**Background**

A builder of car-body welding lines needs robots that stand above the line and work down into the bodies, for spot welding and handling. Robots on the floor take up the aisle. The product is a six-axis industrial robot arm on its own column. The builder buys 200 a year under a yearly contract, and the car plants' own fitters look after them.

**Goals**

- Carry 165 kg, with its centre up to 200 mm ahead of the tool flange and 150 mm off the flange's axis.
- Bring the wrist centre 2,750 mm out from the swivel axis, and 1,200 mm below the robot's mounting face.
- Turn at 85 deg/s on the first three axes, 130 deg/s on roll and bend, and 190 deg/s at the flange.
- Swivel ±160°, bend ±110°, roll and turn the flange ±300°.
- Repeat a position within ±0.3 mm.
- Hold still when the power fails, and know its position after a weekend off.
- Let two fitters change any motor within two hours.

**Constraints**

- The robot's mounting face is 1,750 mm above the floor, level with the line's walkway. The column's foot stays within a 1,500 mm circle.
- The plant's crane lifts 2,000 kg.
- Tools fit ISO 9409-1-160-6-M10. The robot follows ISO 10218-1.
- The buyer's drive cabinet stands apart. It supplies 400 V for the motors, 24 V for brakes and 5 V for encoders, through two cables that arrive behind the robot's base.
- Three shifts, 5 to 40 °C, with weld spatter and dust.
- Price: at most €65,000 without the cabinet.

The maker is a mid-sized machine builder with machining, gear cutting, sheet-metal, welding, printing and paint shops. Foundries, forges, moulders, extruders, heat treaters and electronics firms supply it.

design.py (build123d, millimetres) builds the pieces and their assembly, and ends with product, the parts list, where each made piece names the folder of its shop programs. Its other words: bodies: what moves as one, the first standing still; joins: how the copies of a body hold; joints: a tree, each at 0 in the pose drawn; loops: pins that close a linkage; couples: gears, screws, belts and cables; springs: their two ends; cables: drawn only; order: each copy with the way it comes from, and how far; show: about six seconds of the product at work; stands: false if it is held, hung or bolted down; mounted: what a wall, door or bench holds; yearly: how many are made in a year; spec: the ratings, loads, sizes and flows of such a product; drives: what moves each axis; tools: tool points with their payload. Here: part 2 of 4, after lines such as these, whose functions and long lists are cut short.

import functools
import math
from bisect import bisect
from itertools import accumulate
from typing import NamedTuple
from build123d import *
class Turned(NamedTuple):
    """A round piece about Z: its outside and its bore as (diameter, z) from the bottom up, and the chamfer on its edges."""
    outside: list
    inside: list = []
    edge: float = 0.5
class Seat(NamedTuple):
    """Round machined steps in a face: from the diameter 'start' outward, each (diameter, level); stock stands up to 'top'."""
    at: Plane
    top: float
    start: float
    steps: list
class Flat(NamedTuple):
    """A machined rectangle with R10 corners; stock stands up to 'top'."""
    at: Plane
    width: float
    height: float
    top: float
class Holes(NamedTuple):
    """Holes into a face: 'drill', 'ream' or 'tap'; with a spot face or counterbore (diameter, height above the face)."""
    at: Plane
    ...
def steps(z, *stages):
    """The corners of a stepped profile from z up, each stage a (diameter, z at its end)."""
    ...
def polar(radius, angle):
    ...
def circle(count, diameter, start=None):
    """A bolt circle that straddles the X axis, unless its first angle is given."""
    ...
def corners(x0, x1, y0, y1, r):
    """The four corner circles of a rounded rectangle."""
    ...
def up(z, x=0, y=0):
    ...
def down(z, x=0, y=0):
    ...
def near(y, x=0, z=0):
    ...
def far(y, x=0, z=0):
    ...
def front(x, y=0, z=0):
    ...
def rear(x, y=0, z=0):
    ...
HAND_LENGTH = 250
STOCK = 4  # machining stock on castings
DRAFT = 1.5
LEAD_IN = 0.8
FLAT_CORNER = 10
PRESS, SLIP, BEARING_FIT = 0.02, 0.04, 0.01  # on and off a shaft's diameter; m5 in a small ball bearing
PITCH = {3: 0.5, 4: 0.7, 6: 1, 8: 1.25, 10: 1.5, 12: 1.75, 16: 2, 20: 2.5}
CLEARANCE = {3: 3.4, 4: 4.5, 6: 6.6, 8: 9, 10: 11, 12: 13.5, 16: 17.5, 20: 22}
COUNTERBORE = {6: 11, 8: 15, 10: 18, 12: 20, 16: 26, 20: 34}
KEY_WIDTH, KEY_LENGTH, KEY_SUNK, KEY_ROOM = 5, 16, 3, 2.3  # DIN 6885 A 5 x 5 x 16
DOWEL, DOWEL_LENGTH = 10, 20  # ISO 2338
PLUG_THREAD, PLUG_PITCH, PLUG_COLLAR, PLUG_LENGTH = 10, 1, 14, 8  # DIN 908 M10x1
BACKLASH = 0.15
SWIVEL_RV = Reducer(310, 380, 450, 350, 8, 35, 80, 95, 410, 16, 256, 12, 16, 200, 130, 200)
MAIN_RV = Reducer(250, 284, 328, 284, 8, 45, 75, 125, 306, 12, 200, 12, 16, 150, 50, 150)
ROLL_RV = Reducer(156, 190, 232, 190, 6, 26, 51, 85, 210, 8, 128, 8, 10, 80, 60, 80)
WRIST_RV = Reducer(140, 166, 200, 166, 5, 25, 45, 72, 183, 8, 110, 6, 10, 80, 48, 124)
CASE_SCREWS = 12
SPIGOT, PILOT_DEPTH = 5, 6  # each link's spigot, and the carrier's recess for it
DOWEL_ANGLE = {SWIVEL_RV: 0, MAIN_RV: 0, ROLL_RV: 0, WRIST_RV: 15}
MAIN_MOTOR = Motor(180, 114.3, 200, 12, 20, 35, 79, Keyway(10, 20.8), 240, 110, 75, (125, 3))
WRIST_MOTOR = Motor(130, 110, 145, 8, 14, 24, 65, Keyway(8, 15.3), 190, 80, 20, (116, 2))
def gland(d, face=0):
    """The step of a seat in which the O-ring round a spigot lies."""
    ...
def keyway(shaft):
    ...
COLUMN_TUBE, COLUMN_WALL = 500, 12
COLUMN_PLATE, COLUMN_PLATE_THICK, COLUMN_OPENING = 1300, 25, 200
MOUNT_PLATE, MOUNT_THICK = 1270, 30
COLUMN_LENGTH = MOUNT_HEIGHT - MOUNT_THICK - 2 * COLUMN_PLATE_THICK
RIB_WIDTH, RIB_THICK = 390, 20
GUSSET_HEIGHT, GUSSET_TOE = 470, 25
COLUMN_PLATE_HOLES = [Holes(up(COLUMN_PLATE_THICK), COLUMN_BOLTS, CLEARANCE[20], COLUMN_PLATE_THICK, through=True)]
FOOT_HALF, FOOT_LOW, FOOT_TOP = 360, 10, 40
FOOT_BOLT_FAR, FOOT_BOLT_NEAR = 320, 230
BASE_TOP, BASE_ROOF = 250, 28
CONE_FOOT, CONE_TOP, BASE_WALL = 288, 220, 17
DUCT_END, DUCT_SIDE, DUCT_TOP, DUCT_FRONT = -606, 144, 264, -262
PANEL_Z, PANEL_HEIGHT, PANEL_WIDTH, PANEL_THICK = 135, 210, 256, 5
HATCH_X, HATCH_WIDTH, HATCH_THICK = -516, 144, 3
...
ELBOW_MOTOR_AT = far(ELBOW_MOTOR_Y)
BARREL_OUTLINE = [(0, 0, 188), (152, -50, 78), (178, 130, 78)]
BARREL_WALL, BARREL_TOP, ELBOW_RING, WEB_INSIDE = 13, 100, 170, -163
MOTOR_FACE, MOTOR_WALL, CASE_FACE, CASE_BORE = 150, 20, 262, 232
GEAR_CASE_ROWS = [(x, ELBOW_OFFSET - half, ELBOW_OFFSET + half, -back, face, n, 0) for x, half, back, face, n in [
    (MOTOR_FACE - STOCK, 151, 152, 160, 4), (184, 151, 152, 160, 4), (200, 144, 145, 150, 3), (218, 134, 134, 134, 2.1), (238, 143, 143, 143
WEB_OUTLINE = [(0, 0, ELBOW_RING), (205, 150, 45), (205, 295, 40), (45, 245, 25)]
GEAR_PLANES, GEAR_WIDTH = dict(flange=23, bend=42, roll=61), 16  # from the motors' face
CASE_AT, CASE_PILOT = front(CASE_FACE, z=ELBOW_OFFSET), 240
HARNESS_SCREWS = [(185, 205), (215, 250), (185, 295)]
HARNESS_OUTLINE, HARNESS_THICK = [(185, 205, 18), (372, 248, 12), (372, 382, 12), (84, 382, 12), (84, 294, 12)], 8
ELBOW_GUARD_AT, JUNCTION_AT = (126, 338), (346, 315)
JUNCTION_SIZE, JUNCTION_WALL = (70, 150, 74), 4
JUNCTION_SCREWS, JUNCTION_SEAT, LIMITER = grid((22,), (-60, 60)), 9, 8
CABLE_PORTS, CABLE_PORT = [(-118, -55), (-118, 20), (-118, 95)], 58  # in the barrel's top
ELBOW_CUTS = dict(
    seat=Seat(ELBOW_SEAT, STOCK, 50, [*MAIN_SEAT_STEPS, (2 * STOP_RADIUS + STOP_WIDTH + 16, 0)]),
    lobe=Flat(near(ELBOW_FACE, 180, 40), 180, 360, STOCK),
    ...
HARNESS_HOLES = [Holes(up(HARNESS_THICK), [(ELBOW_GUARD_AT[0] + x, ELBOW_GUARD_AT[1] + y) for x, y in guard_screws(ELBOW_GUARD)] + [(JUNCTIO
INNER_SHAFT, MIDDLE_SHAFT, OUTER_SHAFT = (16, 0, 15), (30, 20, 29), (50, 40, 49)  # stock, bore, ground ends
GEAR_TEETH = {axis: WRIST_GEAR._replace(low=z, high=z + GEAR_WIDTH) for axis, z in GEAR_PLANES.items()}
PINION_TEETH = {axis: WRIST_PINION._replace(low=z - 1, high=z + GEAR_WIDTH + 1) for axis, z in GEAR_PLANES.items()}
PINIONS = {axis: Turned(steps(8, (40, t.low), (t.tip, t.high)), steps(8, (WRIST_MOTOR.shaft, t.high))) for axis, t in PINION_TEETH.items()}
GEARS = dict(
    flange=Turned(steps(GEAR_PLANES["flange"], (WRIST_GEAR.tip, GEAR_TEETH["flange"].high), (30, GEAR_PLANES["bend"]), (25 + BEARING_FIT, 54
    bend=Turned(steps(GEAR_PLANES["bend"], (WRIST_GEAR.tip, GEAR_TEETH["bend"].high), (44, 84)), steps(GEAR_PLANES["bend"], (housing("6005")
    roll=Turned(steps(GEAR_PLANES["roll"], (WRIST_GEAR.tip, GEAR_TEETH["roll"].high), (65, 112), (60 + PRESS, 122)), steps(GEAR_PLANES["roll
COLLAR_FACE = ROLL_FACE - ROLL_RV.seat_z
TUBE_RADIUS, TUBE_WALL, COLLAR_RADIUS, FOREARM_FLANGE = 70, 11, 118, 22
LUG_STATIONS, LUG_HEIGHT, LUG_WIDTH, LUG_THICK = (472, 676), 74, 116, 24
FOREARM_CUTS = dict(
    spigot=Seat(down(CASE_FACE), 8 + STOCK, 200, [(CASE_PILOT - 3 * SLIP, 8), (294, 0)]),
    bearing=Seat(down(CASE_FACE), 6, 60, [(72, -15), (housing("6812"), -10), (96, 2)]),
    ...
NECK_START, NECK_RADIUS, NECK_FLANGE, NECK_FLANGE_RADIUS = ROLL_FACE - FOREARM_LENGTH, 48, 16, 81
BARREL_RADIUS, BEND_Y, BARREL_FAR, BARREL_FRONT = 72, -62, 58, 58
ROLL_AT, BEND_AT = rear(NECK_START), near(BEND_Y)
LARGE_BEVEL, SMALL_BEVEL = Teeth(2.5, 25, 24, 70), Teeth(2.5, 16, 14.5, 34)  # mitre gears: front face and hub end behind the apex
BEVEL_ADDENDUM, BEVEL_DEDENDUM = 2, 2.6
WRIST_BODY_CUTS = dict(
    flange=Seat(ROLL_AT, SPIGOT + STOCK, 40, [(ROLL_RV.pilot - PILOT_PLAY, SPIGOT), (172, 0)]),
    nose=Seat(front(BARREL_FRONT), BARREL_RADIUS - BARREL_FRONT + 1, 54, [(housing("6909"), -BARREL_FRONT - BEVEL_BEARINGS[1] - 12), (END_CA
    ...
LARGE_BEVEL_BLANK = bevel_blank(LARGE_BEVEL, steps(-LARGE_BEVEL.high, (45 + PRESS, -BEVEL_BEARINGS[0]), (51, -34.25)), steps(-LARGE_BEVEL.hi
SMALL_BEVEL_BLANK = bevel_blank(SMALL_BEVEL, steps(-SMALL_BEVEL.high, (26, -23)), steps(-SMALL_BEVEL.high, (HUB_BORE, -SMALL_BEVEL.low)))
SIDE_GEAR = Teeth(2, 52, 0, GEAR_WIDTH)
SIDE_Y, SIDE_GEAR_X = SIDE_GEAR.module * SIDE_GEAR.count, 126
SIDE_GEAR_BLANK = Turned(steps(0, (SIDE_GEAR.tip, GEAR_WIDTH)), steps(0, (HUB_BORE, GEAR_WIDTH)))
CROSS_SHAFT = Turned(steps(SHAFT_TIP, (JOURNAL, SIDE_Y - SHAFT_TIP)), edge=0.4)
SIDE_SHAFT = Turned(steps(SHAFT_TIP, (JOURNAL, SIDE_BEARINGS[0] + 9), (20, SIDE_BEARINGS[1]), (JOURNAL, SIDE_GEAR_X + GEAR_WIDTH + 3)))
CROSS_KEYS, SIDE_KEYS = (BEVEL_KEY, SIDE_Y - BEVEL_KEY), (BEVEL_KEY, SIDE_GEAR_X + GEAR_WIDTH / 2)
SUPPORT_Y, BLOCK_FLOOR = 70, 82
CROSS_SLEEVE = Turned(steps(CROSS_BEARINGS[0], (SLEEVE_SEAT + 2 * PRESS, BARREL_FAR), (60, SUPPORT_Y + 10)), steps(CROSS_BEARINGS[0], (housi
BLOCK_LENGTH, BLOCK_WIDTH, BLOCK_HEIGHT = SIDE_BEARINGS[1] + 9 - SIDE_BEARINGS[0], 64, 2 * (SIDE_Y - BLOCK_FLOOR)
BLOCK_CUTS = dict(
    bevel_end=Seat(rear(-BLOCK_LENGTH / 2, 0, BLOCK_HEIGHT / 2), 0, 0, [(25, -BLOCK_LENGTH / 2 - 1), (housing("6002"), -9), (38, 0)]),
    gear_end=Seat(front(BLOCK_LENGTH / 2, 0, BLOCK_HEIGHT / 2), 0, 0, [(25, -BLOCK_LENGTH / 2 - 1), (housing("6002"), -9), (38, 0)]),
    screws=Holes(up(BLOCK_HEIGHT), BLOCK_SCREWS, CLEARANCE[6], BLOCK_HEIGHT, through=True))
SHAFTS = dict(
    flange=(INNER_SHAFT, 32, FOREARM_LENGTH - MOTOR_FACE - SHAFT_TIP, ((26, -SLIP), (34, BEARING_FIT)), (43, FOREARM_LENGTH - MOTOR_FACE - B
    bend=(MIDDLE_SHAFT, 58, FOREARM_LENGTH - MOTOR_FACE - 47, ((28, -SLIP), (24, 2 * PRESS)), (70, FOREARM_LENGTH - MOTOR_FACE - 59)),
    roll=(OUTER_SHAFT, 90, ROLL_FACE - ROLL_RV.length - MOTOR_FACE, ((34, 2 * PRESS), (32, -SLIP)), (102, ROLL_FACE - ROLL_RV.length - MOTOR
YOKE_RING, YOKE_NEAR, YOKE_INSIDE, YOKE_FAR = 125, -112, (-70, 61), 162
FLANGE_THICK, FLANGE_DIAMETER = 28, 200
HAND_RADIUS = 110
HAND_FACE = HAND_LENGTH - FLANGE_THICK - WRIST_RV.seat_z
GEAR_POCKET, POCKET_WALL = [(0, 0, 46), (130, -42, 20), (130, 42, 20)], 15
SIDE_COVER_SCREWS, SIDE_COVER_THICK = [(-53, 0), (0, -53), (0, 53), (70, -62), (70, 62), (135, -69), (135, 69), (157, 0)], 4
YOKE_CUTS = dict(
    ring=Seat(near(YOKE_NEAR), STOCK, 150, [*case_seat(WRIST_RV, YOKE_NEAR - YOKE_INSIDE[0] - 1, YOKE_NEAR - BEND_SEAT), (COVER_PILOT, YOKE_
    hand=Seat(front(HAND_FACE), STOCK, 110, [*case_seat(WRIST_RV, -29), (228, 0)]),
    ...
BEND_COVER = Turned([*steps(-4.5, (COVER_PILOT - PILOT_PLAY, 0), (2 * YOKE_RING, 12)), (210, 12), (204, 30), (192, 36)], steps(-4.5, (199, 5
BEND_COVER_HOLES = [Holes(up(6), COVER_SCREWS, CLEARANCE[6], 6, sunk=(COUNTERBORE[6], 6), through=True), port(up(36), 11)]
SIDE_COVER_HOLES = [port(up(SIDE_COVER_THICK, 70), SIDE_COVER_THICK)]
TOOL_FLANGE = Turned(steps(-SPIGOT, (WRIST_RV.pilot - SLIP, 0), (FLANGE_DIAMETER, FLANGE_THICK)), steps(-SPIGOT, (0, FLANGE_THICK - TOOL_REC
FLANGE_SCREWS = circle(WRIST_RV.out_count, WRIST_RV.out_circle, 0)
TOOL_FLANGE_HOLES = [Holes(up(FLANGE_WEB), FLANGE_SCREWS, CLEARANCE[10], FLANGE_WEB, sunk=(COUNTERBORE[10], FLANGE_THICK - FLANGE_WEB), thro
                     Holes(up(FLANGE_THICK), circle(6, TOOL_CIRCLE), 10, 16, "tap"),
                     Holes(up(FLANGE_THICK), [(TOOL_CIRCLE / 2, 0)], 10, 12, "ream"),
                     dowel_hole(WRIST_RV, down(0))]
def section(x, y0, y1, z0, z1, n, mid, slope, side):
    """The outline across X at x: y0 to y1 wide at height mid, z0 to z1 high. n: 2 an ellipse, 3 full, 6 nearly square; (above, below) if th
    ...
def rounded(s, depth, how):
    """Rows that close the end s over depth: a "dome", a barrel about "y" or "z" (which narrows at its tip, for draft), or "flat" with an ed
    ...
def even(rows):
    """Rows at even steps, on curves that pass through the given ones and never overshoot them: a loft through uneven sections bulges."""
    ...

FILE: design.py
def laid(rows, wall, start, end, past):
    rows = [(*r[:5], r[5] if len(r) > 5 else 2.5, r[6] if len(r) > 6 else (r[3] + r[4]) / 2) for r in rows]
    if wall:
        slope = lambda k, i: (rows[min(k + 1, len(rows) - 1)][i] - rows[max(k - 1, 0)][i]) / (rows[min(k + 1, len(rows) - 1)][0] - rows[max(k - 1, 0)][0])
        rows = [(r[0], *(r[i] + wall * math.hypot(1, slope(k, i)) * (1 if i % 2 else -1) for i in range(1, 5)), *r[5:]) for k, r in enumerate(rows)]
    for way, how in ((1, start), (-1, end)):
        first, rest = (rows[0], rows[1:]) if way > 0 else (rows[-1], rows[-2::-1])
        first = (first[0] + way * (wall if how else -past * bool(wall)), *first[1:])
        rows = ((rounded(first, way * max(how[0] - wall, 1), how[1]) if how else [first]) + rest)[::way]
    return even(rows)


def body(rows, wall=0.0, start=None, end=None, side=0, past=1.0, draft=1.5, at=Plane.XY):
    """A smooth solid along X through rows (x, y0, y1, z0, z1, n, mid); n and mid may be left off; mid = z0 (a flat bottom) is for solid bodies with square or dome ends only.
    start, end: (depth, "dome", "y", "z" or "flat") closes that end inside the first or last x, round or with an edge radius, and the next row lies further in than depth; None cuts it square and leaves it open.
    With wall: the room inside, which runs past an open end. side: 1 or -1 gives only what lies above or below mid; a room then reaches 1 past it, so that a half shell is the one less the other. at: where X, Y and Z lie."""
    rows = [(*r[:6], r[6] - side * bool(wall)) for r in laid(rows, wall, start, end, past)]
    near = [(rows[max(k - 1, 0)], rows[min(k + 1, len(rows) - 1)]) for k in range(len(rows))]
    steep = [min(math.hypot(1, max(abs(b[1] - a[1]), abs(b[2] - a[2])) / (b[0] - a[0])), 4) for a, b in near]
    return Solid.make_loft([at * section(*r, math.tan(math.radians(draft)) * s, side) for r, s in zip(rows, steep)])


# ------------------------------------------------------------------ sketches and features that many pieces share

ON_FLOOR = (Align.CENTER, Align.CENTER, Align.MIN)


def hull(circles, grow=0):
    """The outline round circles (x, y, radius), listed anticlockwise."""
    if len(circles) == 1:
        return Wire.make_circle(circles[0][2] + grow, up(0, *circles[0][:2]))
    pairs = list(zip(circles, circles[1:] + circles[:1]))
    ways = [math.atan2(b[1] - a[1], b[0] - a[0]) - math.acos((a[2] - b[2]) / math.dist(a[:2], b[:2])) for a, b in pairs]
    on = lambda c, way: Vector(c[0] + (c[2] + grow) * math.cos(way), c[1] + (c[2] + grow) * math.sin(way))
    edges = []
    for k, (a, b) in enumerate(pairs):
        sweep = (ways[k] - ways[k - 1]) % math.tau
        edges += [Edge.make_three_point_arc(on(a, ways[k - 1]), on(a, ways[k] - sweep / 2), on(a, ways[k])), Edge.make_line(on(a, ways[k]), on(b, ways[k]))]
    return Wire(edges)


def pad(at, circles, height, edge=0, grow=0, draft=DRAFT):
    """A drafted boss on a plane, with its far edge rounded; a negative height hangs it under the plane."""
    top = at.offset(height)
    boss = Solid.make_loft([at * hull(circles, grow), top * hull(circles, grow - abs(height) * math.tan(math.radians(draft)))], ruled=True)
    rim = [e for e in boss.edges() if all(abs(top.to_local_coords(e @ t).Z) < 1e-4 for t in (0, 0.5, 1))]
    return boss.fillet(edge, rim) if edge else boss


def ridged(solid, at, pull=(0, 0, 1)):
    """Draft on a face that stands across the mould's parting: it falls away to both sides."""
    for side in (1, -1):
        solid = solid.split(Plane(at.origin, z_dir=at.z_dir + Vector(pull) * side * math.tan(math.radians(1.2))), Keep.BOTTOM)
    return solid


def rod(at, radius, low, high):
    return Solid.make_cylinder(radius, high - low, at.offset(low))


def brick(x0, x1, y0, y1, z0, z1):
    return Solid.make_box(x1 - x0, y1 - y0, z1 - z0, up(z0, x0, y0))


def spun(points, at=Plane.XY):
    """A body of revolution about the plane's normal, through (radius, z) or (radius, z, blend radius)."""
    face = Face(Wire.make_polygon([(p[0], 0, p[1]) for p in points]))
    for r, z, blend in (p for p in points if len(p) > 2):
        face = face.fillet_2d(blend, [v for v in face.vertices() if math.dist((v.X, v.Z), (r, z)) < 1e-6])
    return Solid.revolve(at * face, 360, Axis(at.origin, at.z_dir))


def eased(points, edge):
    """Chamfers the outer square corners of an anticlockwise (radius, z) outline."""
    out = []
    for a, b, c in zip(points[-1:] + points, points, points[1:] + points[:1]):
        u, v = Vector(b[0] - a[0], b[1] - a[1]), Vector(c[0] - b[0], c[1] - b[1])
        if b[0] > 0 and len(b) == len(c) == 2 and min(u.length, v.length) > 1.4 * edge and u.normalized().cross(v.normalized()).Z > 0.999:
            size = min(edge, 0.4 * u.length, 0.4 * v.length)
            out += [(b[0] + w.X, b[1] + w.Y) for w in (u.normalized() * -size, v.normalized() * size)]
        else:
            out.append(b)
    return out


def contour(piece):
    """The half section of a turned piece as (radius, z), with a third number where an arc ends there."""
    inside = piece.inside or [(0, piece.outside[0][1]), (0, piece.outside[-1][1])]
    points = [(p[0] / 2, *p[1:]) for p in [*piece.outside, *inside[::-1]]]
    points = [b for a, b in zip(points[-1:] + points, points) if a[:2] != b[:2]]
    return eased(points, piece.edge)


def half_section(piece):
    points = contour(piece)
    edges = []
    for a, b in zip(points[-1:] + points, points):
        start, end = Vector(a[0], 0, a[1]), Vector(b[0], 0, b[1])
        if len(b) > 2:
            chord = end - start
            rise = b[2] - math.sqrt(b[2] ** 2 - chord.length ** 2 / 4)
            edges.append(Edge.make_three_point_arc(start, start + chord / 2 + Vector(chord.Z, 0, -chord.X).normalized() * rise, end))
        else:
            edges.append(Edge.make_line(start, end))
    return Face(Wire(edges))


def lead_ins(seat):
    """The edges of a seat that are chamfered: (radius, level, 1 on a bore or -1 on a spigot)."""
    widths = [(b[0] - a) / 2 for a, b in zip([seat.start] + [d for d, _ in seat.steps], seat.steps)]
    return [(a[0] / 2, max(a[1], b[1]), 1 if b[1] > a[1] else -1) for k, (a, b) in enumerate(zip(seat.steps, seat.steps[1:]))
            if abs(a[1] - b[1]) >= 5 and widths[k + (b[1] > a[1])] >= 3 and max(a[1], b[1]) >= -60]


def seat_cutter(seat):
    points, inner = [], seat.start / 2
    for d, level in seat.steps:
        points += [(inner, level), (d / 2, level)]
        inner = d / 2
    for r, level, side in lead_ins(seat):
        k = points.index((r, level))
        points[k:k + 1] = [(r, level - LEAD_IN), (r + side * LEAD_IN, level)][::side]
    above = max(seat.top, points[-1][1]) + 0.5
    return spun([*points, (inner, above), (seat.start / 2, above)], seat.at)


def thread_pitch(holes):
    return PLUG_PITCH if holes.kind == "port" else PITCH[holes.d]


def thread_depth(holes):
    return min(holes.depth, PLUG_LENGTH + 4) if holes.kind == "port" else holes.depth


def drilled(holes):
    """The diameter that is drilled, and how deep it is whole."""
    if holes.kind in ("tap", "port"):
        pitch = thread_pitch(holes)
        return round(holes.d - pitch - 0.01, 1), holes.depth + (1 if holes.through else 2.5 * pitch)
    if holes.kind == "ream":
        return holes.d - 0.25, holes.depth + (1 if holes.through else 1)
    return holes.d, holes.depth + holes.through


def hole_cutters(holes):
    d, depth = drilled(holes)
    whole = thread_depth(holes) + (holes.through and thread_depth(holes) == holes.depth) if holes.kind in ("tap", "port") else holes.depth + holes.through
    points = [(0, -depth), (d / 2, -depth), (d / 2, -whole), (holes.d / 2, -whole), (holes.d / 2, 0)]
    points += [(holes.sunk[0] / 2, 0), (holes.sunk[0] / 2, holes.sunk[1] + 0.5), (0, holes.sunk[1] + 0.5)] if holes.sunk else [(holes.d / 2, 0.5), (0, 0.5)]
    points = [b for a, b in zip(points[-1:] + points, points) if a != b]
    return [spun(points, Plane(holes.at.from_local_coords((x, y, 0)), holes.at.x_dir, holes.at.z_dir)) for x, y in holes.spots]


def listed(cuts):
    groups = cuts.values() if isinstance(cuts, dict) else cuts
    return [cut for group in groups for cut in (group if isinstance(group, list) else [group])]


def machine(cuts):
    """Takes faces and seats, then holes, off the piece that is being built."""
    for cut in listed(cuts):
        if isinstance(cut, Seat):
            add(seat_cutter(cut), mode=Mode.SUBTRACT)
        elif isinstance(cut, Flat):
            outline = hull(corners(-cut.width / 2, cut.width / 2, -cut.height / 2, cut.height / 2, FLAT_CORNER))
            extrude(cut.at * Face(outline), cut.top + 0.5, cut.at.z_dir, mode=Mode.SUBTRACT)
    holes = [cutter for cut in listed(cuts) if isinstance(cut, Holes) for cutter in hole_cutters(cut)]
    if holes:
        add(holes, mode=Mode.SUBTRACT)


def half_tooth(radius, module, count, backlash):
    """Half the angle that a 20 degree involute tooth takes up at a radius."""
    pitch, involute = module * count / 2, lambda a: math.tan(a) - a
    base = pitch * math.cos(math.radians(20))
    return (math.pi * module / 2 - backlash) / (2 * pitch) + involute(math.radians(20)) - involute(math.acos(min(base / radius, 1)))


def cut_teeth(teeth):
    """Spur teeth, the first one on +X."""
    pitch = teeth.module * teeth.count / 2
    root, over = pitch - 1.25 * teeth.module, pitch + 1.1 * teeth.module
    radii = [root, pitch - 0.6 * teeth.module, pitch, pitch + 0.55 * teeth.module, over]
    gap = [(r, 180 / teeth.count - math.degrees(half_tooth(r, teeth.module, teeth.count, BACKLASH))) for r in radii]
    faces = []
    for k in range(teeth.count):
        middle = (k + 0.5) * 360 / teeth.count
        a, b = ([Vector(*polar(r, middle + side * half), teeth.low - 0.5) for r, half in gap] for side in (-1, 1))
        faces.append(Face(Wire([Edge.make_three_point_arc(*a[:3]), Edge.make_three_point_arc(*a[2:]), Edge.make_line(a[-1], b[-1]),
                                Edge.make_three_point_arc(*b[:1:-1]), Edge.make_three_point_arc(*b[2::-1]), Edge.make_line(b[0], a[0])])))
    extrude(faces, teeth.high - teeth.low + 1, (0, 0, 1), mode=Mode.SUBTRACT)


def bevel_flank(teeth, count=5):
    """One flank of a mitre gear's gap on +X, on the back cone, from the root to past the tip."""
    pitch = teeth.module * teeth.count / 2
    virtual = pitch * math.sqrt(2)
    points = []
    for k in range(count):
        height = -BEVEL_DEDENDUM + (BEVEL_DEDENDUM + BEVEL_ADDENDUM + 0.4) * k / (count - 1)
        angle = math.pi / teeth.count - math.sqrt(2) * half_tooth(virtual + height, teeth.module, teeth.count * math.sqrt(2), BACKLASH + 0.1)
        radius = pitch + height / math.sqrt(2)
        points.append(Vector(radius * math.cos(angle), radius * math.sin(angle), height / math.sqrt(2) - pitch))
    return points


def cut_bevel_teeth(teeth):
    """Straight mitre teeth that run toward the apex, the first one on +X."""
    flank = bevel_flank(teeth)
    gap = flank + [Vector(p.X, -p.Y, p.Z) for p in flank[::-1]]
    ends = [Wire.make_polygon([p * (depth / (p.X - p.Z)) for p in gap]) for depth in (teeth.low * 1.4, teeth.module * teeth.count * 1.2)]
    cutter = Solid.make_loft(ends, ruled=True)
    add([cutter.rotate(Axis.Z, (k + 0.5) * 360 / teeth.count) for k in range(teeth.count)], mode=Mode.SUBTRACT)


def cut_keyway(way, piece):
    add(brick(0, way.reach, -way.width / 2, way.width / 2, piece.outside[0][1] - 1, piece.outside[-1][1] + 1), mode=Mode.SUBTRACT)


def key_outline(width, length):
    return Face(hull([(0, (width - length) / 2, width / 2), (0, (length - width) / 2, width / 2)]))


def cut_key_seats(diameter, stations):
    """Closed keyways on a shaft's +X side."""
    extrude([front(diameter / 2 - KEY_SUNK, 0, z) * key_outline(KEY_WIDTH, KEY_LENGTH) for z in stations], KEY_SUNK + 1, (1, 0, 0), mode=Mode.SUBTRACT)


def turned(piece, cuts=()):
    with BuildPart() as part:
        revolve(half_section(piece), Axis.Z)
        machine(cuts)
    return part.part


# ------------------------------------------------------------------ column

def make_column_tube():
    with BuildPart() as tube:
        with BuildSketch():
            Circle(COLUMN_TUBE / 2)
            Circle(COLUMN_TUBE / 2 - COLUMN_WALL, mode=Mode.SUBTRACT)
        extrude(amount=COLUMN_LENGTH)
    return tube.part


def make_column_plate():
    with BuildPart() as plate:
        with BuildSketch():
            Circle(COLUMN_PLATE / 2)
            Circle(COLUMN_OPENING / 2, mode=Mode.SUBTRACT)
        extrude(amount=COLUMN_PLATE_THICK)
        machine(COLUMN_PLATE_HOLES)
    return plate.part


def make_mounting_plate():
    with BuildPart() as plate:
        with BuildSketch(Plane.XY.offset(-MOUNT_THICK)):
            Circle(MOUNT_PLATE / 2)
            Circle(COLUMN_OPENING / 2, mode=Mode.SUBTRACT)
        extrude(amount=MOUNT_THICK)
        machine(MOUNT_HOLES)
    return plate.part


def make_column_rib():
    with BuildPart() as rib:
        with BuildSketch():
            Rectangle(RIB_WIDTH, COLUMN_LENGTH, align=Align.MIN)
        extrude(amount=RIB_THICK)
    return rib.part


def make_gusset():
    with BuildPart() as gusset:
        with BuildSketch():
            Polygon((0, 0), (0, -GUSSET_HEIGHT), (GUSSET_TOE, -GUSSET_HEIGHT), (RIB_WIDTH, -GUSSET_TOE), (RIB_WIDTH, 0), align=None)
        extrude(amount=RIB_THICK)
    return gusset.part


# ------------------------------------------------------------------ base

def base_skin():
    top = BASE_TOP + STOCK
    with BuildPart() as skin:
        add(pad(up(FOOT_LOW), corners(-FOOT_HALF, FOOT_HALF, -FOOT_HALF, FOOT_HALF, 36), FOOT_TOP - FOOT_LOW, 6))
        for turn in range(0, 360, 90):
            foot = [(FOOT_BOLT_FAR, FOOT_BOLT_NEAR, 37), (FOOT_BOLT_FAR + 2, FOOT_BOLT_FAR + 2, 35), (FOOT_BOLT_NEAR, FOOT_BOLT_FAR, 37)]
            add(pad(up(FOOT_LOW).rotated((0, 0, turn)), foot, -FOOT_LOW - STOCK))
        add(spun([(0, FOOT_TOP - 4), (CONE_FOOT + 24, FOOT_TOP - 4), (CONE_FOOT + 22, FOOT_TOP + 1), (CONE_FOOT, FOOT_TOP + 3, 20), (CONE_TOP, top, 6),
                  (SWIVEL_RV.pilot / 2 + STOCK + 1, top), (SWIVEL_RV.pilot / 2 + STOCK, top + SPIGOT), (0, top + SPIGOT)]))
        add(pad(up(FOOT_LOW), corners(DUCT_END - 9, DUCT_FRONT, -DUCT_SIDE - 9, DUCT_SIDE + 9, 24), DUCT_TOP - FOOT_LOW, 16, draft=1.2))
        add(pad(up(FOOT_LOW), corners(DUCT_FRONT - 60, -190, -DUCT_SIDE - 5, DUCT_SIDE + 5, 24), BASE_TOP + 12 - FOOT_LOW, 8, draft=1.2))
        add(spun([(SWIVEL_RV.pilot / 2 + 10, top), (SWIVEL_RV.flange / 2 + 2, top), (SWIVEL_RV.flange / 2 + 4, top + 40), (SWIVEL_RV.pilot / 2 + 10, top + 40)]), mode=Mode.SUBTRACT)
        machine(BASE_FACES)
    return skin.part


def base_room():
    """Cone, cable duct and the two openings behind"""
    roof = BASE_TOP - BASE_ROOF - STOCK
    with BuildPart() as room:
        add(spun([(0, -30), (CONE_FOOT - BASE_WALL, -30), (CONE_FOOT - BASE_WALL, FOOT_TOP, 30), (CONE_TOP - BASE_WALL + 10, roof, 16), (36, roof), (36, BASE_TOP + 30), (0, BASE_TOP + 30)]))
        add(pad(up(FOOT_LOW + 14), corners(DUCT_END + 20, DUCT_FRONT - 22, 22 - DUCT_SIDE, DUCT_SIDE - 22, 14), DUCT_TOP - FOOT_LOW - 28, 10, draft=0.5))
        add(pad(up(FOOT_TOP), corners(DUCT_FRONT - 70, -120, 20 - DUCT_SIDE, DUCT_SIDE - 20, 14), roof - FOOT_TOP - 12, 10, draft=0.5))
        add(pad(PANEL_AT.offset(-30), corners(-100, 100, -80, 80, 16), 60))
        add(pad(HATCH_AT.offset(-30), corners(-49, 49, -78, 78, 10), 60))
    return room.part


def make_base():
    with BuildPart() as base:
        add(base_skin())
        add(base_room(), mode=Mode.SUBTRACT)
        machine(BASE_CUTS)
    return base.part


def make_connector_plate():
    with BuildPart() as plate:
        with BuildSketch():
            RectangleRounded(PANEL_WIDTH, PANEL_HEIGHT, 8)
            with Locations(*PANEL_SCREWS, EARTH_STUD):
                Circle(CLEARANCE[6] / 2, mode=Mode.SUBTRACT)
            with Locations(*CONNECTOR_SPOTS):
                Circle(CONNECTOR_BODY / 2 + 0.5, mode=Mode.SUBTRACT)
        extrude(amount=PANEL_THICK)
        machine(PANEL_HOLES)
    return plate.part


def make_battery_hatch():
    with BuildPart() as hatch:
        with BuildSketch():
            RectangleRounded(HATCH_WIDTH, PANEL_HEIGHT, 8)
            with Locations(*HATCH_SCREWS):
                Circle(CLEARANCE[6] / 2, mode=Mode.SUBTRACT)
            with Locations(*BOARD_SCREWS):
                Circle(CLEARANCE[3] / 2, mode=Mode.SUBTRACT)
        extrude(amount=HATCH_THICK)
    return hatch.part


def make_encoder_board():
    with BuildPart() as board:
        with BuildSketch():
            Rectangle(BOARD_WIDTH, BOARD_HEIGHT)
            with Locations(*BOARD_SCREWS):
                Circle(BOARD_HOLE / 2, mode=Mode.SUBTRACT)
            with Locations(*HOLDER_PEGS):
                Circle(HOLDER_PEG / 2, mode=Mode.SUBTRACT)
        extrude(amount=BOARD_THICK)
    return board.part


def make_zero_block():
    with BuildPart() as block:
        Box(*ZERO_BLOCK, align=ON_FLOOR)
        machine(ZERO_HOLES)
    return block.part


def make_cable_sleeve():
    return turned(CABLE_SLEEVE, SLEEVE_HOLES)


# ------------------------------------------------------------------ turret

def cheek(outline, side):
    """A trunnion cheek, which thins toward its top; the near one is flat outside."""
    ends = [Plane((0, DRUM_Y + side * y, PARTING), (1, 0, 0), (0, side * out, math.tan(math.radians(lean)))) for y, out, lean in ((CHEEK_INSIDE - 2, -1, 1.1), (CHEEK_OUTSIDE, 1, 1.1 * (side > 0)))]
    slab = Solid.extrude(near(DRUM_Y + side * 250 + 60) * Face(hull(outline)), (0, -120, 0))
    for end in ends:
        slab = slab.split(end, Keep.BOTTOM)
    return slab.fillet(11, [e for f in slab.faces() if abs(f.normal_at().Y) > 0.9 for e in f.edges()])


def turret_skin():
    low, motor = TURRET_SEAT - STOCK, corners(-100, 100, -100, 100, 24)
    with BuildPart() as skin:
        add(spun([(0, low), (226, low), (229, DECK_UNDER, 10), (265, DECK_UNDER, 10), (268, SKIRT_LOW, 4), (DECK_RADIUS - 2, SKIRT_LOW, 8), (DECK_RADIUS, PARTING), (0, PARTING)]))
        add(pad(up(PARTING), TRAY, -26, 8))
        add(Solid.make_loft([up(z) * hull(corners(*outline)) for z, outline in KEEL], ruled=True))
        split(bisect_by=far(DRUM_Y - CHEEK_OUTSIDE + 0.5))
        add([cheek(NEAR_CHEEK, -1), cheek(FAR_CHEEK, 1)])
        add(pad(near(SHOULDER_MID), SHOULDER_OUTLINE, SHOULDER_MID - SHOULDER_SEAT.origin.Y + STOCK, 8))
        add(pad(near(SHOULDER_MID), SHOULDER_OUTLINE, SHOULDER_MID - SHOULDER_MOTOR_Y - STOCK, 30))
        add([pad(SWIVEL_MOTOR_AT.offset(-STOCK), motor, 2 * STOCK), pad(SWIVEL_MOTOR_AT.offset(-STOCK), motor, -34, 8)])
        add(pad(SWIVEL_MOTOR_AT.offset(-20), [(0, 0, 60)], TURRET_SEAT - DECK + 22, 6))
        add(pad(up(PARTING), [(0, 0, 68)], 2 * STOCK))
        add(pad(DECK_CLAMP_AT.offset(-STOCK), corners(-28, 28, -50, 50, 10), 2 * STOCK))
    return skin.part


def turret_room():
    """Gear chamber, reducer pocket and the hollow of the shoulder"""
    pocket = POCKET - STOCK
    with BuildPart() as hollow:
        add([pad(near(SHOULDER_MID), SHOULDER_OUTLINE, height, 10, -18) for height in (SHOULDER_MID - SHOULDER_SEAT.origin.Y - 30, SHOULDER_MID - SHOULDER_MOTOR_Y + 24)])
        add([rod(SHOULDER_SEAT, 170, -POCKET - 15, 0), rod(SHOULDER_SEAT, 68, -140, 0), rod(far(0, *SHOULDER_PORT), 15, 0, 200), rod(up(0), 240, 300, DECK + 8)], mode=Mode.SUBTRACT)
    with BuildPart() as room:
        add(hollow.part)
        add([rod(far(SHOULDER_MOTOR_Y, x, z), 30, -30, 30) for x, z in ((330, 500), (770, 540))])
        add(spun([(0, 30), (MAIN_RV.body / 2 - STOCK, 30), (MAIN_RV.body / 2 - STOCK, -pocket, 5), (27, -pocket), (27, -POCKET - 15), (52, -POCKET - 15, 5), (52, -160), (0, -160)], SHOULDER_SEAT))
        add(spun([(0, TURRET_SEAT - 30), (SWIVEL_RV.body / 2 - STOCK, TURRET_SEAT - 30), (SWIVEL_RV.body / 2 - STOCK, GEAR_ROOF - STOCK, 5), (38, GEAR_ROOF - STOCK), (38, DECK + 30), (0, DECK + 30)]))
        add(rod(SWIVEL_MOTOR_AT, 40, -MAIN_MOTOR.shaft_length - 5, 30))
    return room.part


def make_turret():
    with BuildPart() as turret:
        add(turret_skin())
        add(turret_room(), mode=Mode.SUBTRACT)
        machine(TURRET_CUTS)
    return turret.part


def make_stop_block():
    with BuildPart() as block:
        with BuildSketch(Plane.XZ):
            with Locations((STOP_RADIUS, STOP_THICK / 2)):
                Rectangle(STOP_WIDTH, STOP_THICK)
        revolve(axis=Axis.Z, revolution_arc=STOP_SPAN / 2)
        mirror(about=Plane.XZ)
        machine(STOP_HOLES)
    return block.part


def make_centre_gear():
    with BuildPart() as gear:
        revolve(half_section(CENTRE_GEAR), Axis.Z)
        cut_teeth(SWIVEL_GEAR)
        machine(CENTRE_GEAR_HOLES)
    return gear.part


def spur_gear(blank, teeth, way):
    with BuildPart() as gear:
        revolve(half_section(blank), Axis.Z)
        cut_teeth(teeth)
        cut_keyway(way, blank)
    return gear.part


def make_swivel_pinion():
    return spur_gear(SWIVEL_PINION_BLANK, SWIVEL_PINION, MAIN_MOTOR.key)


# ------------------------------------------------------------------ lower arm

def dish(at, radii, depth, wall=0):
    """The recess in which a hub's screws sit."""
    mouth, floor = (r + wall for r in radii)
    bottom = -HUB_WALL - 2 if not wall else 20
    return spun([(0, bottom), (floor, bottom, 6), (mouth, -depth), (mouth + 1, -depth - 30), (0, -depth - 30)], at)


def rod_way():
    """The gap between the ears, in which the balancer's rod swings."""
    swing = [(*CRANK, EYE_BALL + 9), (CRANK[0] + 20, CRANK[1] + 60, EYE_BALL + 9), *[(CRANK[0] + polar(reach, a)[0], CRANK[1] + polar(reach, a)[1], 33) for reach, a in ((200, 160), (380, 229))]]
    gap, web = (Solid.extrude(near(DRUM_Y + EAR_GAP) * Face(outline), (0, -2 * EAR_GAP, 0)) for outline in (hull(swing), hull(EAR_OUTLINE, -ARM_WALL)))
    return gap + (web - rod(near(0), SHOULDER_DISH[0], 0, 200))


def root_scoop(shift=0):
    """What is taken off the near side of the arm's root."""
    curve = Edge.make_spline([Vector(x + shift, y + shift, -260) for x, y in ROOT_SLOPE])
    corner = Vector(ROOT_SLOPE[0][0] + shift, ROOT_SLOPE[-1][1] - 40, -260)
    return Solid.extrude(Face(Wire([curve, Edge.make_line(curve @ 1, corner), Edge.make_line(corner, curve @ 0)])), (0, 0, 520))


@functools.cache
def arm_beam():
    return body(ARM_ROWS, at=Plane.XZ, **ARM_ENDS)


def arm_skin():
    depths = [ARM_ROWS[0][4] + SHOULDER_Y, ARM_ROWS[-1][4] + ELBOW_Y]
    with BuildPart() as elbow_dish:
        add(dish(ARM_HUBS[1], ELBOW_DISH, depths[1]))
        add(pad(ARM_HUBS[1].offset(-HUB_WALL), [(0, 0, 48)], -DISH_BOSS, 6, draft=8), mode=Mode.SUBTRACT)
        add([pad(ARM_HUBS[1].offset(-HUB_WALL), [(*polar(30, a), 7), (*polar(150, a), 7)], -18, 3, draft=5) for a in range(0, 360, 360 // DISH_RIBS)], mode=Mode.SUBTRACT)
    with BuildPart() as skin:
        add(arm_beam())
        add([root_scoop(), pad(ARM_HUBS[1].offset(STOCK), [(0, 0, 144)], 50, draft=-35)], mode=Mode.SUBTRACT)
        add(pad(near(DRUM_Y), EAR_OUTLINE, DRUM_Y - EAR_NEAR + STOCK, 8, draft=0.01) + pad(near(DRUM_Y), EAR_OUTLINE, DRUM_Y - EAR_FAR, 8))
        for at in ARM_HUBS:
            add(pad(at.offset(-16), [(0, 0, 138)], 16 + STOCK))
            add(pad(at, [(0, 0, MAIN_RV.pilot / 2 + STOCK)], SPIGOT + STOCK))
        for at, angle, foot in ((ARM_HUBS[0], 0, 20), *((ARM_HUBS[1], angle, 8) for angle in ELBOW_LUGS)):
            add(pad(at.offset(-foot), stop_lug(angle), foot + MAIN_RV.seat_z - 5, 3, draft=1.1))
        for at in ARM_CLAMPS_AT:
            add(pad(at.offset(-48), corners(-31, 31, -52, 52, 14), 48 + STOCK, draft=4))
        add(pad(ARM_GUARD_AT.offset(-26), corners(-ARM_GUARD / 2 - 4, ARM_GUARD / 2 + 4, -GUARD_WIDTH / 2 - 4, GUARD_WIDTH / 2 + 4, 12), 26 + STOCK, draft=4))
        add([dish(ARM_HUBS[0], SHOULDER_DISH, depths[0]), elbow_dish.part], mode=Mode.SUBTRACT)
    return skin.part


def arm_room():
    """The hollow between the hubs, with its two windows; the wall is thicker under the lugs"""
    depths = [ARM_ROWS[0][4] + SHOULDER_Y, ARM_ROWS[-1][4] + ELBOW_Y]
    with BuildPart() as room:
        add(body([(x, low, high, back, face - 4, n, mid) for x, low, high, back, face, n, mid in ARM_ROWS[1:-1]], ARM_WALL, at=Plane.XZ))
        add([dish(ARM_HUBS[0], SHOULDER_DISH, depths[0], 22), dish(ARM_HUBS[1], ELBOW_DISH, depths[1], 26), root_scoop(ARM_WALL)], mode=Mode.SUBTRACT)
        add(pad(ARM_HUBS[0], stop_lug(0), -46, 8, 16), mode=Mode.SUBTRACT)
        add([pad(ARM_HUBS[1].offset(60), stop_lug(angle), -66, 8, 16) for angle in ELBOW_LUGS], mode=Mode.SUBTRACT)
        add([pad(far(-ARM_PARTING, x), [(0, 0, CORE_WINDOW / 2 + 5)], 250) for x in CORE_WINDOWS])
    return room.part


def make_lower_arm():
    with BuildPart() as arm:
        add(arm_skin())
        add([arm_room(), rod_way()], mode=Mode.SUBTRACT)
        machine(ARM_CUTS)
    return arm.part


# ------------------------------------------------------------------ balancer

def drum_skin():
    r, tail = DRUM_RADIUS, DRUM_REAR - STOCK
    with BuildPart() as skin:
        add(spun([(0, tail), (90, tail), (92, tail + 9), (r, tail + 13, 26), (r, -72), (r + 5, -64), (r + 5, 64), (r, 72), (r, 322), (r + 3, 326), (r + 3, 340), (r, 344),
                  (r, DRUM_FRONT + STOCK), (0, DRUM_FRONT + STOCK)], Plane.YZ))
        add(ridged(pad(front(DRUM_FRONT + STOCK), DRUM_OUTLINE, -40 - STOCK), rear(DRUM_FRONT - 39)))
        add([ridged(pad(at, [(0, 0, 62)], 60, draft=6), at.offset(DRUM_BOSS + STOCK - 170)) for at in (near(-170), far(170))])
    return skin.part


def drum_room():
    r, tail = DRUM_RADIUS - DRUM_WALL, DRUM_REAR + 23
    with BuildPart() as room:
        add(spun([(0, tail - 70), (51, tail - 70), (51, tail), (r, tail + 3, 16), (r, DRUM_FRONT + 60), (0, DRUM_FRONT + 60)], Plane.YZ))
        add([pad(at, [(0, 0, 62)], -26, 6, draft=20) for at in (near(-208), far(208))], mode=Mode.SUBTRACT)
    return room.part


def make_drum():
    with BuildPart() as drum:
        add(drum_skin())
        add(drum_room(), mode=Mode.SUBTRACT)
        machine(DRUM_CUTS)
    return drum.part


def front_plate_skin():
    low = -PLATE_SPIGOT - STOCK
    with BuildPart() as skin:
        add(pad(up(-STOCK), DRUM_OUTLINE, PLATE_THICK + STOCK, 4))
        guides = [point for d, z in SPRING_GUIDES for point in ((d / 2 + 3, low - z + SPRING_STEP), (d / 2 + 2, low - z))]
        add(spun([(0, -STOCK), (DRUM_PILOT / 2 + 3, -STOCK), (DRUM_PILOT / 2 + 2, low), *guides, (0, low - GUIDES_HEIGHT)]))
        add(pad(up(PLATE_THICK - 1), [(0, 0, 98)], PLATE_HUB - PLATE_THICK + 1, 4, draft=10))
        add(spun([(0, low - GUIDES_HEIGHT - 4), (28, low - GUIDES_HEIGHT - 4), (26, -STOCK), (28, 20 + STOCK), (72, 20 + STOCK, 4), (78, PLATE_HUB + 1), (0, PLATE_HUB + 1)]), mode=Mode.SUBTRACT)
    return skin.part


def make_front_plate():
    with BuildPart() as plate:
        add(front_plate_skin())
        machine(FRONT_PLATE_CUTS)
    return plate.part


def make_drum_cap():
    return turned(DRUM_CAP, DRUM_CAP_HOLES)


def make_guide_rod():
    with BuildPart() as guide:
        Cylinder(GUIDE / 2, GUIDE_LENGTH, align=ON_FLOOR)
    return guide.part


def make_pull_rod():
    with BuildPart() as pull:
        with BuildSketch(Plane.XY.offset(ROD_START)):
            Circle(ROD_GROUND / 2)
            Circle(ROD / 2 - ROD_WALL, mode=Mode.SUBTRACT)
        extrude(amount=ROD_END - ROD_START)
        machine(ROD_HOLES)
    return pull.part


def make_spring_seat():
    return turned(SPRING_SEAT)


def make_rod_bush():
    return turned(ROD_BUSH)


def make_rod_eye():
    return turned(ROD_EYE, EYE_CUTS)


def make_trunnion_pin():
    return turned(TRUNNION_PIN, TRUNNION_PIN_HOLES)


def make_crank_pin():
    return turned(CRANK_PIN, CRANK_PIN_HOLES)


SPRINGS_FITTED = {name: DRUM_FRONT - PLATE_SPIGOT - EYE_DISTANCE - SEAT_FACE - 2 * level for name, level in SPRING_LEVELS.items()}


def ring(bore, outside, width):
    with BuildPart() as part:
        with BuildSketch():
            Circle(outside / 2)
            Circle(bore / 2, mode=Mode.SUBTRACT)
        extrude(amount=width)
    return part.part


def coil(name):
    """The room that a spring takes up. Its ends are closed and ground, and the middle one is wound left-handed"""
    wire, outside, _, _ = SPRINGS[name]
    return ring(outside - 2 * wire, outside, SPRINGS_FITTED[name])


def make_outer_spring():
    return coil("Outer")


def make_middle_spring():
    return coil("Middle")


def make_inner_spring():
    return coil("Inner")

# ------------------------------------------------------------------ elbow

def motor_bay(wall=0):
    """The open room above the barrel in which the wrist motors lie."""
    with BuildPart() as bay:
        add(brick(-260, MOTOR_FACE - STOCK + (MOTOR_WALL + STOCK if wall else 0), WEB_INSIDE - wall, 220, BARREL_TOP - wall, 460))
        if not wall:
            add([rod(ELBOW_SEAT, ELBOW_RING, -POCKET - 15, 10), rod(ELBOW_MOTOR_AT, 125, -40, STOCK)], mode=Mode.SUBTRACT)
    return bay.part


def elbow_skin():
    face = -ELBOW_FACE + STOCK
    with BuildPart() as skin:
        add([pad(near(0), BARREL_OUTLINE, face, 6), pad(near(0), BARREL_OUTLINE, STOCK - ELBOW_MOTOR_Y, 34)])
        add(pad(ELBOW_MOTOR_AT.offset(-40), [(0, 0, 124)], 40 + STOCK))
        add(pad(near(WEB_INSIDE), WEB_OUTLINE, WEB_INSIDE - ELBOW_FACE, 3))
        add(pad(near(-100), [(195, 190, 42), (195, 292, 42)], -ELBOW_FACE - 105))
        add(motor_bay(), mode=Mode.SUBTRACT)
        add(pad(near(WEB_INSIDE - 2), corners(92, 168, 84, 172, 16), -26, 4))  # behind the stop block
        add(body(GEAR_CASE_ROWS, at=Plane.XZ))
    return skin.part


def elbow_room():
    """The hollow barrel, the reducer's pocket and the gear chamber"""
    pocket = POCKET - STOCK
    with BuildPart() as hollow:
        add([pad(near(0), BARREL_OUTLINE, height, edge, -BARREL_WALL) for height, edge in ((-ELBOW_FACE - 33, 8), (STOCK + BARREL_WALL - ELBOW_MOTOR_Y, 22))])
        add([motor_bay(BARREL_WALL), rod(CASE_AT, 132, -130, 10), rod(ELBOW_SEAT, ELBOW_RING + 20, -POCKET - 15, 10), rod(ELBOW_MOTOR_AT, 116, -40, 10)], mode=Mode.SUBTRACT)
    with BuildPart() as room:
        add(hollow.part)
        add(spun([(0, 30), (MAIN_RV.body / 2 - STOCK, 30), (MAIN_RV.body / 2 - STOCK, -pocket, 5), (27, -pocket), (27, -POCKET - 30), (0, -POCKET - 30)], ELBOW_SEAT))
        add(rod(ELBOW_MOTOR_AT, 52, -50, 30))
        add(spun([(0, 40), (CASE_BORE / 2, 40), (CASE_BORE / 2, MOTOR_FACE + MOTOR_WALL - CASE_FACE, 2), (0, MOTOR_FACE + MOTOR_WALL - CASE_FACE)], CASE_AT))
        add([rod(up(BARREL_TOP, x, y), CABLE_PORT / 2, -BARREL_WALL - 10, 10) for x, y in CABLE_PORTS])
    return room.part


def make_elbow_housing():
    with BuildPart() as housing:
        add(elbow_skin())
        add(elbow_room(), mode=Mode.SUBTRACT)
        machine(ELBOW_CUTS)
    return housing.part


def make_harness_plate():
    with BuildPart() as plate:
        with BuildSketch():
            add(Face(hull(HARNESS_OUTLINE)))
            with Locations(*HARNESS_SCREWS):
                Circle(CLEARANCE[8] / 2, mode=Mode.SUBTRACT)
        extrude(amount=HARNESS_THICK)
        machine(HARNESS_HOLES)
    return plate.part


JUNCTION_IN = Plane((-14, -40, 44), z_dir=(-0.62, -0.42, 0.66))  # the arm's conduit comes in over the edge
JUNCTION_OUT = rear(-JUNCTION_SIZE[0] / 2, ELBOW_GUARD_AT[1] - JUNCTION_AT[1], GUARD_HEIGHT / 2 + 3)


def make_junction_box():
    length, width, height = JUNCTION_SIZE
    with BuildPart() as box:
        with BuildSketch():
            RectangleRounded(length, width, 12)
        extrude(amount=height)
        fillet(box.edges().group_by(Axis.Z)[-1], 10)
        add(rod(JUNCTION_IN, CONDUIT / 2 + 6, 0, 42))
        with BuildSketch():
            RectangleRounded(length - 2 * JUNCTION_WALL, width - 2 * JUNCTION_WALL, 8)
        extrude(amount=height - JUNCTION_WALL - 2, mode=Mode.SUBTRACT)
        with Locations(*JUNCTION_SCREWS):
            Cylinder(10, height - JUNCTION_WALL, align=ON_FLOOR)
            Cylinder(LIMITER / 2 - 2.5 * PRESS, height, align=ON_FLOOR, mode=Mode.SUBTRACT)
        with Locations(*[(x, y, JUNCTION_SEAT) for x, y in JUNCTION_SCREWS]):
            Cylinder(6, height, align=ON_FLOOR, mode=Mode.SUBTRACT)
        add([rod(JUNCTION_IN, CONDUIT / 2 + 1, 0, 50), rod(JUNCTION_OUT, CONDUIT / 2 + 1, -10, 5)], mode=Mode.SUBTRACT)
    return box.part


def guard(length):
    """A hat section over the conduit."""
    t, inner, top = GUARD_THICK, GUARD_INSIDE / 2, GUARD_HEIGHT
    with BuildPart() as hat:
        with BuildSketch(Plane.YZ) as section:
            Polygon((-GUARD_WIDTH / 2, 0), (-inner, 0), (-inner, top), (inner, top), (inner, 0), (GUARD_WIDTH / 2, 0), (GUARD_WIDTH / 2, t),
                    (inner + t, t), (inner + t, top + t), (-inner - t, top + t), (-inner - t, t), (-GUARD_WIDTH / 2, t), align=None)
            for radius, places in ((GUARD_BEND, ((inner, top), (inner + t, t))), (GUARD_BEND + t, ((inner, 0), (inner + t, top + t)))):
                fillet([v for v in section.vertices() if (round(abs(v.X), 3), round(v.Y, 3)) in places], radius)
        extrude(amount=length / 2, both=True)
        with Locations(*guard_screws(length)):
            Cylinder(CLEARANCE[6] / 2, t, align=ON_FLOOR, mode=Mode.SUBTRACT)
    return hat.part


def make_arm_guard():
    return guard(ARM_GUARD)


def make_elbow_guard():
    return guard(ELBOW_GUARD)


def make_roll_pinion():
    return spur_gear(PINIONS["roll"], PINION_TEETH["roll"], WRIST_MOTOR.key)


def make_bend_pinion():
    return spur_gear(PINIONS["bend"], PINION_TEETH["bend"], WRIST_MOTOR.key)


def make_flange_pinion():
    return spur_gear(PINIONS["flange"], PINION_TEETH["flange"], WRIST_MOTOR.key)


def make_roll_gear():
    return spur_gear(GEARS["roll"], GEAR_TEETH["roll"], keyway(OUTER_SHAFT[2]))


def make_bend_gear():
    return spur_gear(GEARS["bend"], GEAR_TEETH["bend"], keyway(MIDDLE_SHAFT[2]))


def make_flange_gear():
    return spur_gear(GEARS["flange"], GEAR_TEETH["flange"], keyway(INNER_SHAFT[2]))


# ------------------------------------------------------------------ forearm

def long_shaft(axis):
    (stock, bore, journal), start, end, ((first, first_fit), (last, last_fit)), keys = SHAFTS[axis]
    outside = steps(start, (journal + first_fit, start + first), (stock, end - last), (journal + last_fit, end))
    with BuildPart() as shaft:
        revolve(half_section(Turned(outside, steps(start, (bore, end)), 0.4)), Axis.Z)
        cut_key_seats(journal, keys)
    return shaft.part


def make_outer_shaft():
    return long_shaft("roll")


def make_middle_shaft():
    return long_shaft("bend")


def make_inner_shaft():
    return long_shaft("flange")


def forearm_skin():
    start, flange, r = CASE_FACE - 8 - STOCK, CASE_FACE + FOREARM_FLANGE + 2, TUBE_RADIUS
    with BuildPart() as skin:
        add(spun([(0, start), (CASE_PILOT / 2 + STOCK, start), (CASE_PILOT / 2 + STOCK, CASE_FACE - STOCK), (143, CASE_FACE - STOCK), (143, flange), (118, flange + 8, 3), (112, 322, 24), (r + 7, 346, 30), (r, 420, 300),
                  (r, 896, 22), (COLLAR_RADIUS, 912, 12), (COLLAR_RADIUS, COLLAR_FACE + STOCK), (0, COLLAR_FACE + STOCK)]))
        for z in LUG_STATIONS:
            for side in (1, -1):
                lug = [(side * (LUG_HEIGHT - 24), 0, LUG_THICK / 2), (side * (LUG_HEIGHT - LUG_THICK / 2), 0, LUG_THICK / 2)]
                add([pad(front(0, 0, z), lug, way * LUG_WIDTH / 2, 4, 1) for way in (1, -1)])
    return skin.part


def forearm_room():
    r = TUBE_RADIUS - TUBE_WALL
    return spun([(0, 220), (104, 220), (104, CASE_FACE - 2, 4), (48, CASE_FACE - 2), (46, CASE_FACE - 6), (32, CASE_FACE - 6), (32, CASE_FACE + 14), (104, CASE_FACE + 15, 8), (101, 315, 14), (r + 7, 338, 40), (r, 420, 300),
                 (r, 905, 30), (91, 919, 8), (91, COLLAR_FACE + 40), (0, COLLAR_FACE + 40)])


def make_forearm():
    with BuildPart() as forearm:
        add(forearm_skin())
        add(forearm_room(), mode=Mode.SUBTRACT)
        machine(FOREARM_CUTS)
    return forearm.part


# ------------------------------------------------------------------ wrist

def wrist_body_skin():
    start, shoulder = NECK_START - STOCK, NECK_START + NECK_FLANGE + 2
    with BuildPart() as skin:
        add(spun([(0, start - SPIGOT), (ROLL_RV.pilot / 2 + STOCK, start - SPIGOT), (ROLL_RV.pilot / 2 + STOCK, start), (NECK_FLANGE_RADIUS, start), (NECK_FLANGE_RADIUS, shoulder),
                  (NECK_RADIUS + 1, shoulder + 9, 6), (NECK_RADIUS - 2, -140, 200), (NECK_RADIUS + 2, -30), (0, -30)], Plane.YZ))
        add([pad(near(0), [(0, 0, BARREL_RADIUS)], STOCK - BEND_Y), pad(near(0), [(0, 0, BARREL_RADIUS)], -BARREL_FAR - STOCK)])
        add(pad(BEND_AT, [(0, 0, WRIST_RV.pilot / 2 + STOCK)], SPIGOT + STOCK))
    return skin.part


def wrist_body_room():
    with BuildPart() as room:
        add(spun([(0, NECK_START - 40), (23, NECK_START - 40), (23, -84), (30, -76), (30, BARREL_RADIUS + 30), (0, BARREL_RADIUS + 30)], Plane.YZ))
        add(spun([(0, -90), (24, -90), (24, -30), (31, -24), (31, 100), (0, 100)], Plane.XZ))
    return room.part


def make_wrist_body():
    with BuildPart() as wrist:
        add(wrist_body_skin())
        add(wrist_body_room(), mode=Mode.SUBTRACT)
        machine(WRIST_BODY_CUTS)
    return wrist.part


def yoke_skin():
    with BuildPart() as skin:
        add(spun([(0, 110), (63, 110, 8), (HAND_RADIUS, 144, 10), (HAND_RADIUS, HAND_FACE + STOCK), (0, HAND_FACE + STOCK)], Plane.YZ))
        add(pad(near(YOKE_INSIDE[0]), [(0, 0, YOKE_RING + 1)], YOKE_INSIDE[0] - YOKE_NEAR + STOCK))
        add(pad(near(YOKE_INSIDE[0]), [(0, 0, YOKE_RING - 8), (135, -48, 28), (135, 48, 28)], 34, 14))
        add(pad(far(YOKE_INSIDE[1]), GEAR_POCKET, YOKE_FAR + STOCK - YOKE_INSIDE[1], grow=POCKET_WALL + 3))
    return skin.part


def yoke_room():
    """The two reducers' openings and the pocket for the side shaft"""
    with BuildPart() as room:
        add(rod(near(YOKE_INSIDE[0]), WRIST_RV.nose / 2 - STOCK, -5, 70))
        add(rod(far(YOKE_INSIDE[1]), 33, -5, 40))
        add(pad(far(YOKE_FAR + 20), GEAR_POCKET, BLOCK_FLOOR + 3 - YOKE_FAR - 20, 3, 0.4, 0.5))
        add(spun([(0, 121), (58, 121, 2), (58, 143), (79, 143, 2), (79, HAND_FACE + 40), (0, HAND_FACE + 40)], Plane.YZ))
        add(rod(front(0, SIDE_Y), 57, 122, 147))
    return room.part


def make_yoke():
    with BuildPart() as yoke:
        add(yoke_skin())
        add(yoke_room(), mode=Mode.SUBTRACT)
        machine(YOKE_CUTS)
    return yoke.part


def bevel_gear(blank, teeth, way):
    with BuildPart() as gear:
        revolve(half_section(blank), Axis.Z)
        cut_bevel_teeth(teeth)
        cut_keyway(way, blank)
    return gear.part


def make_large_bevel():
    return bevel_gear(LARGE_BEVEL_BLANK, LARGE_BEVEL, keyway(MIDDLE_SHAFT[2]))


def make_small_bevel():
    return bevel_gear(SMALL_BEVEL_BLANK, SMALL_BEVEL, keyway(INNER_SHAFT[2]))


def make_side_gear():
    return spur_gear(SIDE_GEAR_BLANK, SIDE_GEAR, keyway(INNER_SHAFT[2]))


def short_shaft(piece, keys):
    with BuildPart() as shaft:
        revolve(half_section(piece), Axis.Z)
        cut_key_seats(INNER_SHAFT[2], keys)
    return shaft.part


def make_cross_shaft():
    return short_shaft(CROSS_SHAFT, CROSS_KEYS)


def make_side_shaft():
    return short_shaft(SIDE_SHAFT, SIDE_KEYS)


def make_cross_sleeve():
    return turned(CROSS_SLEEVE)


def make_bearing_block():
    with BuildPart() as block:
        Box(BLOCK_LENGTH, BLOCK_WIDTH, BLOCK_HEIGHT, align=ON_FLOOR)
        machine(BLOCK_CUTS)
    return block.part


def make_bend_cover():
    return turned(BEND_COVER, BEND_COVER_HOLES)


def make_side_cover():
    with BuildPart() as cover:
        with BuildSketch():
            add(Face(hull(GEAR_POCKET, POCKET_WALL)))
            with Locations(*SIDE_COVER_SCREWS):
                Circle(CLEARANCE[6] / 2, mode=Mode.SUBTRACT)
        extrude(amount=SIDE_COVER_THICK)
        machine(SIDE_COVER_HOLES)
    return cover.part


def make_tool_flange():
    return turned(TOOL_FLANGE, TOOL_FLANGE_HOLES)


# ------------------------------------------------------------------ bought reducers, without their cranks, discs and teeth

def main_bearings(rv):
    """The outside diameter and width of a reducer's angular-contact pair, and where each begins."""
    width = round(rv.length / 7)
    return rv.body - 10, width, (rv.nose_z + 10, rv.length - 8 - width)


def reducer_case(rv):
    outside, width, (first, second) = main_bearings(rv)
    back = [(outside, rv.length - 1.5), (rv.bore + 1, rv.length)] if rv is WRIST_RV else [(outside, rv.length)]  # a shield keeps the wrist's grease in
    shape = Turned(steps(rv.nose_z, (rv.nose - SLIP, rv.flange_z), (rv.flange, rv.seat_z), (rv.body - SLIP, rv.length)),
                   steps(rv.nose_z, (outside, first + width), ((outside + rv.carrier) / 2, second), *back), 1)
    cuts = [Holes(up(rv.seat_z), circle(CASE_SCREWS, rv.case_circle), CLEARANCE[rv.case_screw], rv.seat_z - rv.flange_z, through=True)]
    if rv is WRIST_RV:
        cuts.append(Holes(up(rv.length), FLANGE_SCREWS, 28, 1.5, through=True))
    return turned(shape, cuts)


def carrier_spots(rv):
    return FLANGE_SCREWS if rv is WRIST_RV else circle(rv.out_count, rv.out_circle)


def reducer_carrier(rv):
    """Its output flange and its hold flange clasp the two main bearings; the output face has a groove for an O-ring."""
    _, width, (first, second) = main_bearings(rv)
    shape = Turned(steps(0, (rv.carrier, first - 0.05), (rv.carrier - 8.1, second + width + 0.05), (rv.carrier, rv.length - 2)),
                   steps(0, (rv.pilot, PILOT_DEPTH), (rv.bore, rv.length / 2), (rv.bore + 8, rv.length / 2 + 10), (rv.bore, rv.length - 2)))
    x, y = polar(rv.out_circle / 2, DOWEL_ANGLE[rv])
    cuts = [Holes(down(0), carrier_spots(rv), rv.out_screw, 2 * rv.out_screw, "tap"), Holes(down(0), [(x, -y)], DOWEL, DOWEL_LENGTH / 2, "ream"),
            Seat(down(0), 0, rv.sealed, [gland(rv.sealed)])]
    if rv is WRIST_RV:
        cuts.append(Holes(up(rv.length - 12), circle(rv.out_count, rv.out_circle), CLEARANCE[rv.out_screw], rv.length - 12, sunk=(COUNTERBORE[rv.out_screw], 10), through=True))
    return turned(shape, cuts)


@functools.cache
def reducer_bearing(rv):
    outside, width, _ = main_bearings(rv)
    return ring(rv.carrier - 8, outside, width)


def output_seal(rv):
    return (rv.carrier, main_bearings(rv)[0], 7)


def reducer_seal(rv):
    return lip_seal(output_seal(rv))


def input_core(rv):
    """The part of an input gear that lies in the carrier."""
    return [(rv.bore - 0.1, rv.length / 2 + 0.05), (rv.bore + 7.6, rv.length / 2 + 9.95)]


def make_swivel_input():
    rv, top = SWIVEL_RV, SWIVEL_GEAR_Z - BASE_TOP
    shape = Turned(steps(12, *input_core(rv), (rv.bore - 0.1, top - 10), (170, top)), steps(12, (90, top - 5), (110, top)))
    return turned(shape, [Holes(up(top), SWIVEL_GEAR_SCREWS, 8, 10, "tap", through=True)])


def main_input(motor_face):
    """The input gear of a solid reducer, bored and keyed for the motor's shaft."""
    rv, end, socket = MAIN_RV, motor_face - 8, motor_face - MAIN_MOTOR.shaft_length - 2
    with BuildPart() as gear:
        revolve(half_section(Turned(steps(12, *input_core(rv), (rv.bore - 0.1, end)), steps(12, (0, socket), (MAIN_MOTOR.shaft + SLIP, end)))), Axis.Z)
        add(brick(0, MAIN_MOTOR.key.reach, -MAIN_MOTOR.key.width / 2, MAIN_MOTOR.key.width / 2, socket, end), mode=Mode.SUBTRACT)
    return gear.part


def make_roll_input():
    rv, way = ROLL_RV, keyway(OUTER_SHAFT[2])
    with BuildPart() as gear:
        revolve(half_section(Turned(steps(12, *input_core(rv), (rv.bore - 0.1, rv.length), (64, rv.length + 30)), steps(12, (37, rv.length - 1), (OUTER_SHAFT[2], rv.length + 30)))), Axis.Z)
        add(brick(0, way.reach, -way.width / 2, way.width / 2, rv.length, rv.length + 30), mode=Mode.SUBTRACT)
    return gear.part


BEND_KEY = 59 + BEND_Y
FLANGE_KEY = HAND_LENGTH - FLANGE_THICK - SIDE_GEAR_X - GEAR_WIDTH / 2


def make_bend_input():
    rv = WRIST_RV
    with BuildPart() as gear:
        revolve(half_section(Turned(steps(BEND_KEY - 12, (MIDDLE_SHAFT[2] + PRESS, LARGE_BEVEL.high + BEND_Y), *input_core(rv), (rv.bore - 0.1, rv.length)))), Axis.Z)
        cut_key_seats(MIDDLE_SHAFT[2], [BEND_KEY])
    return gear.part
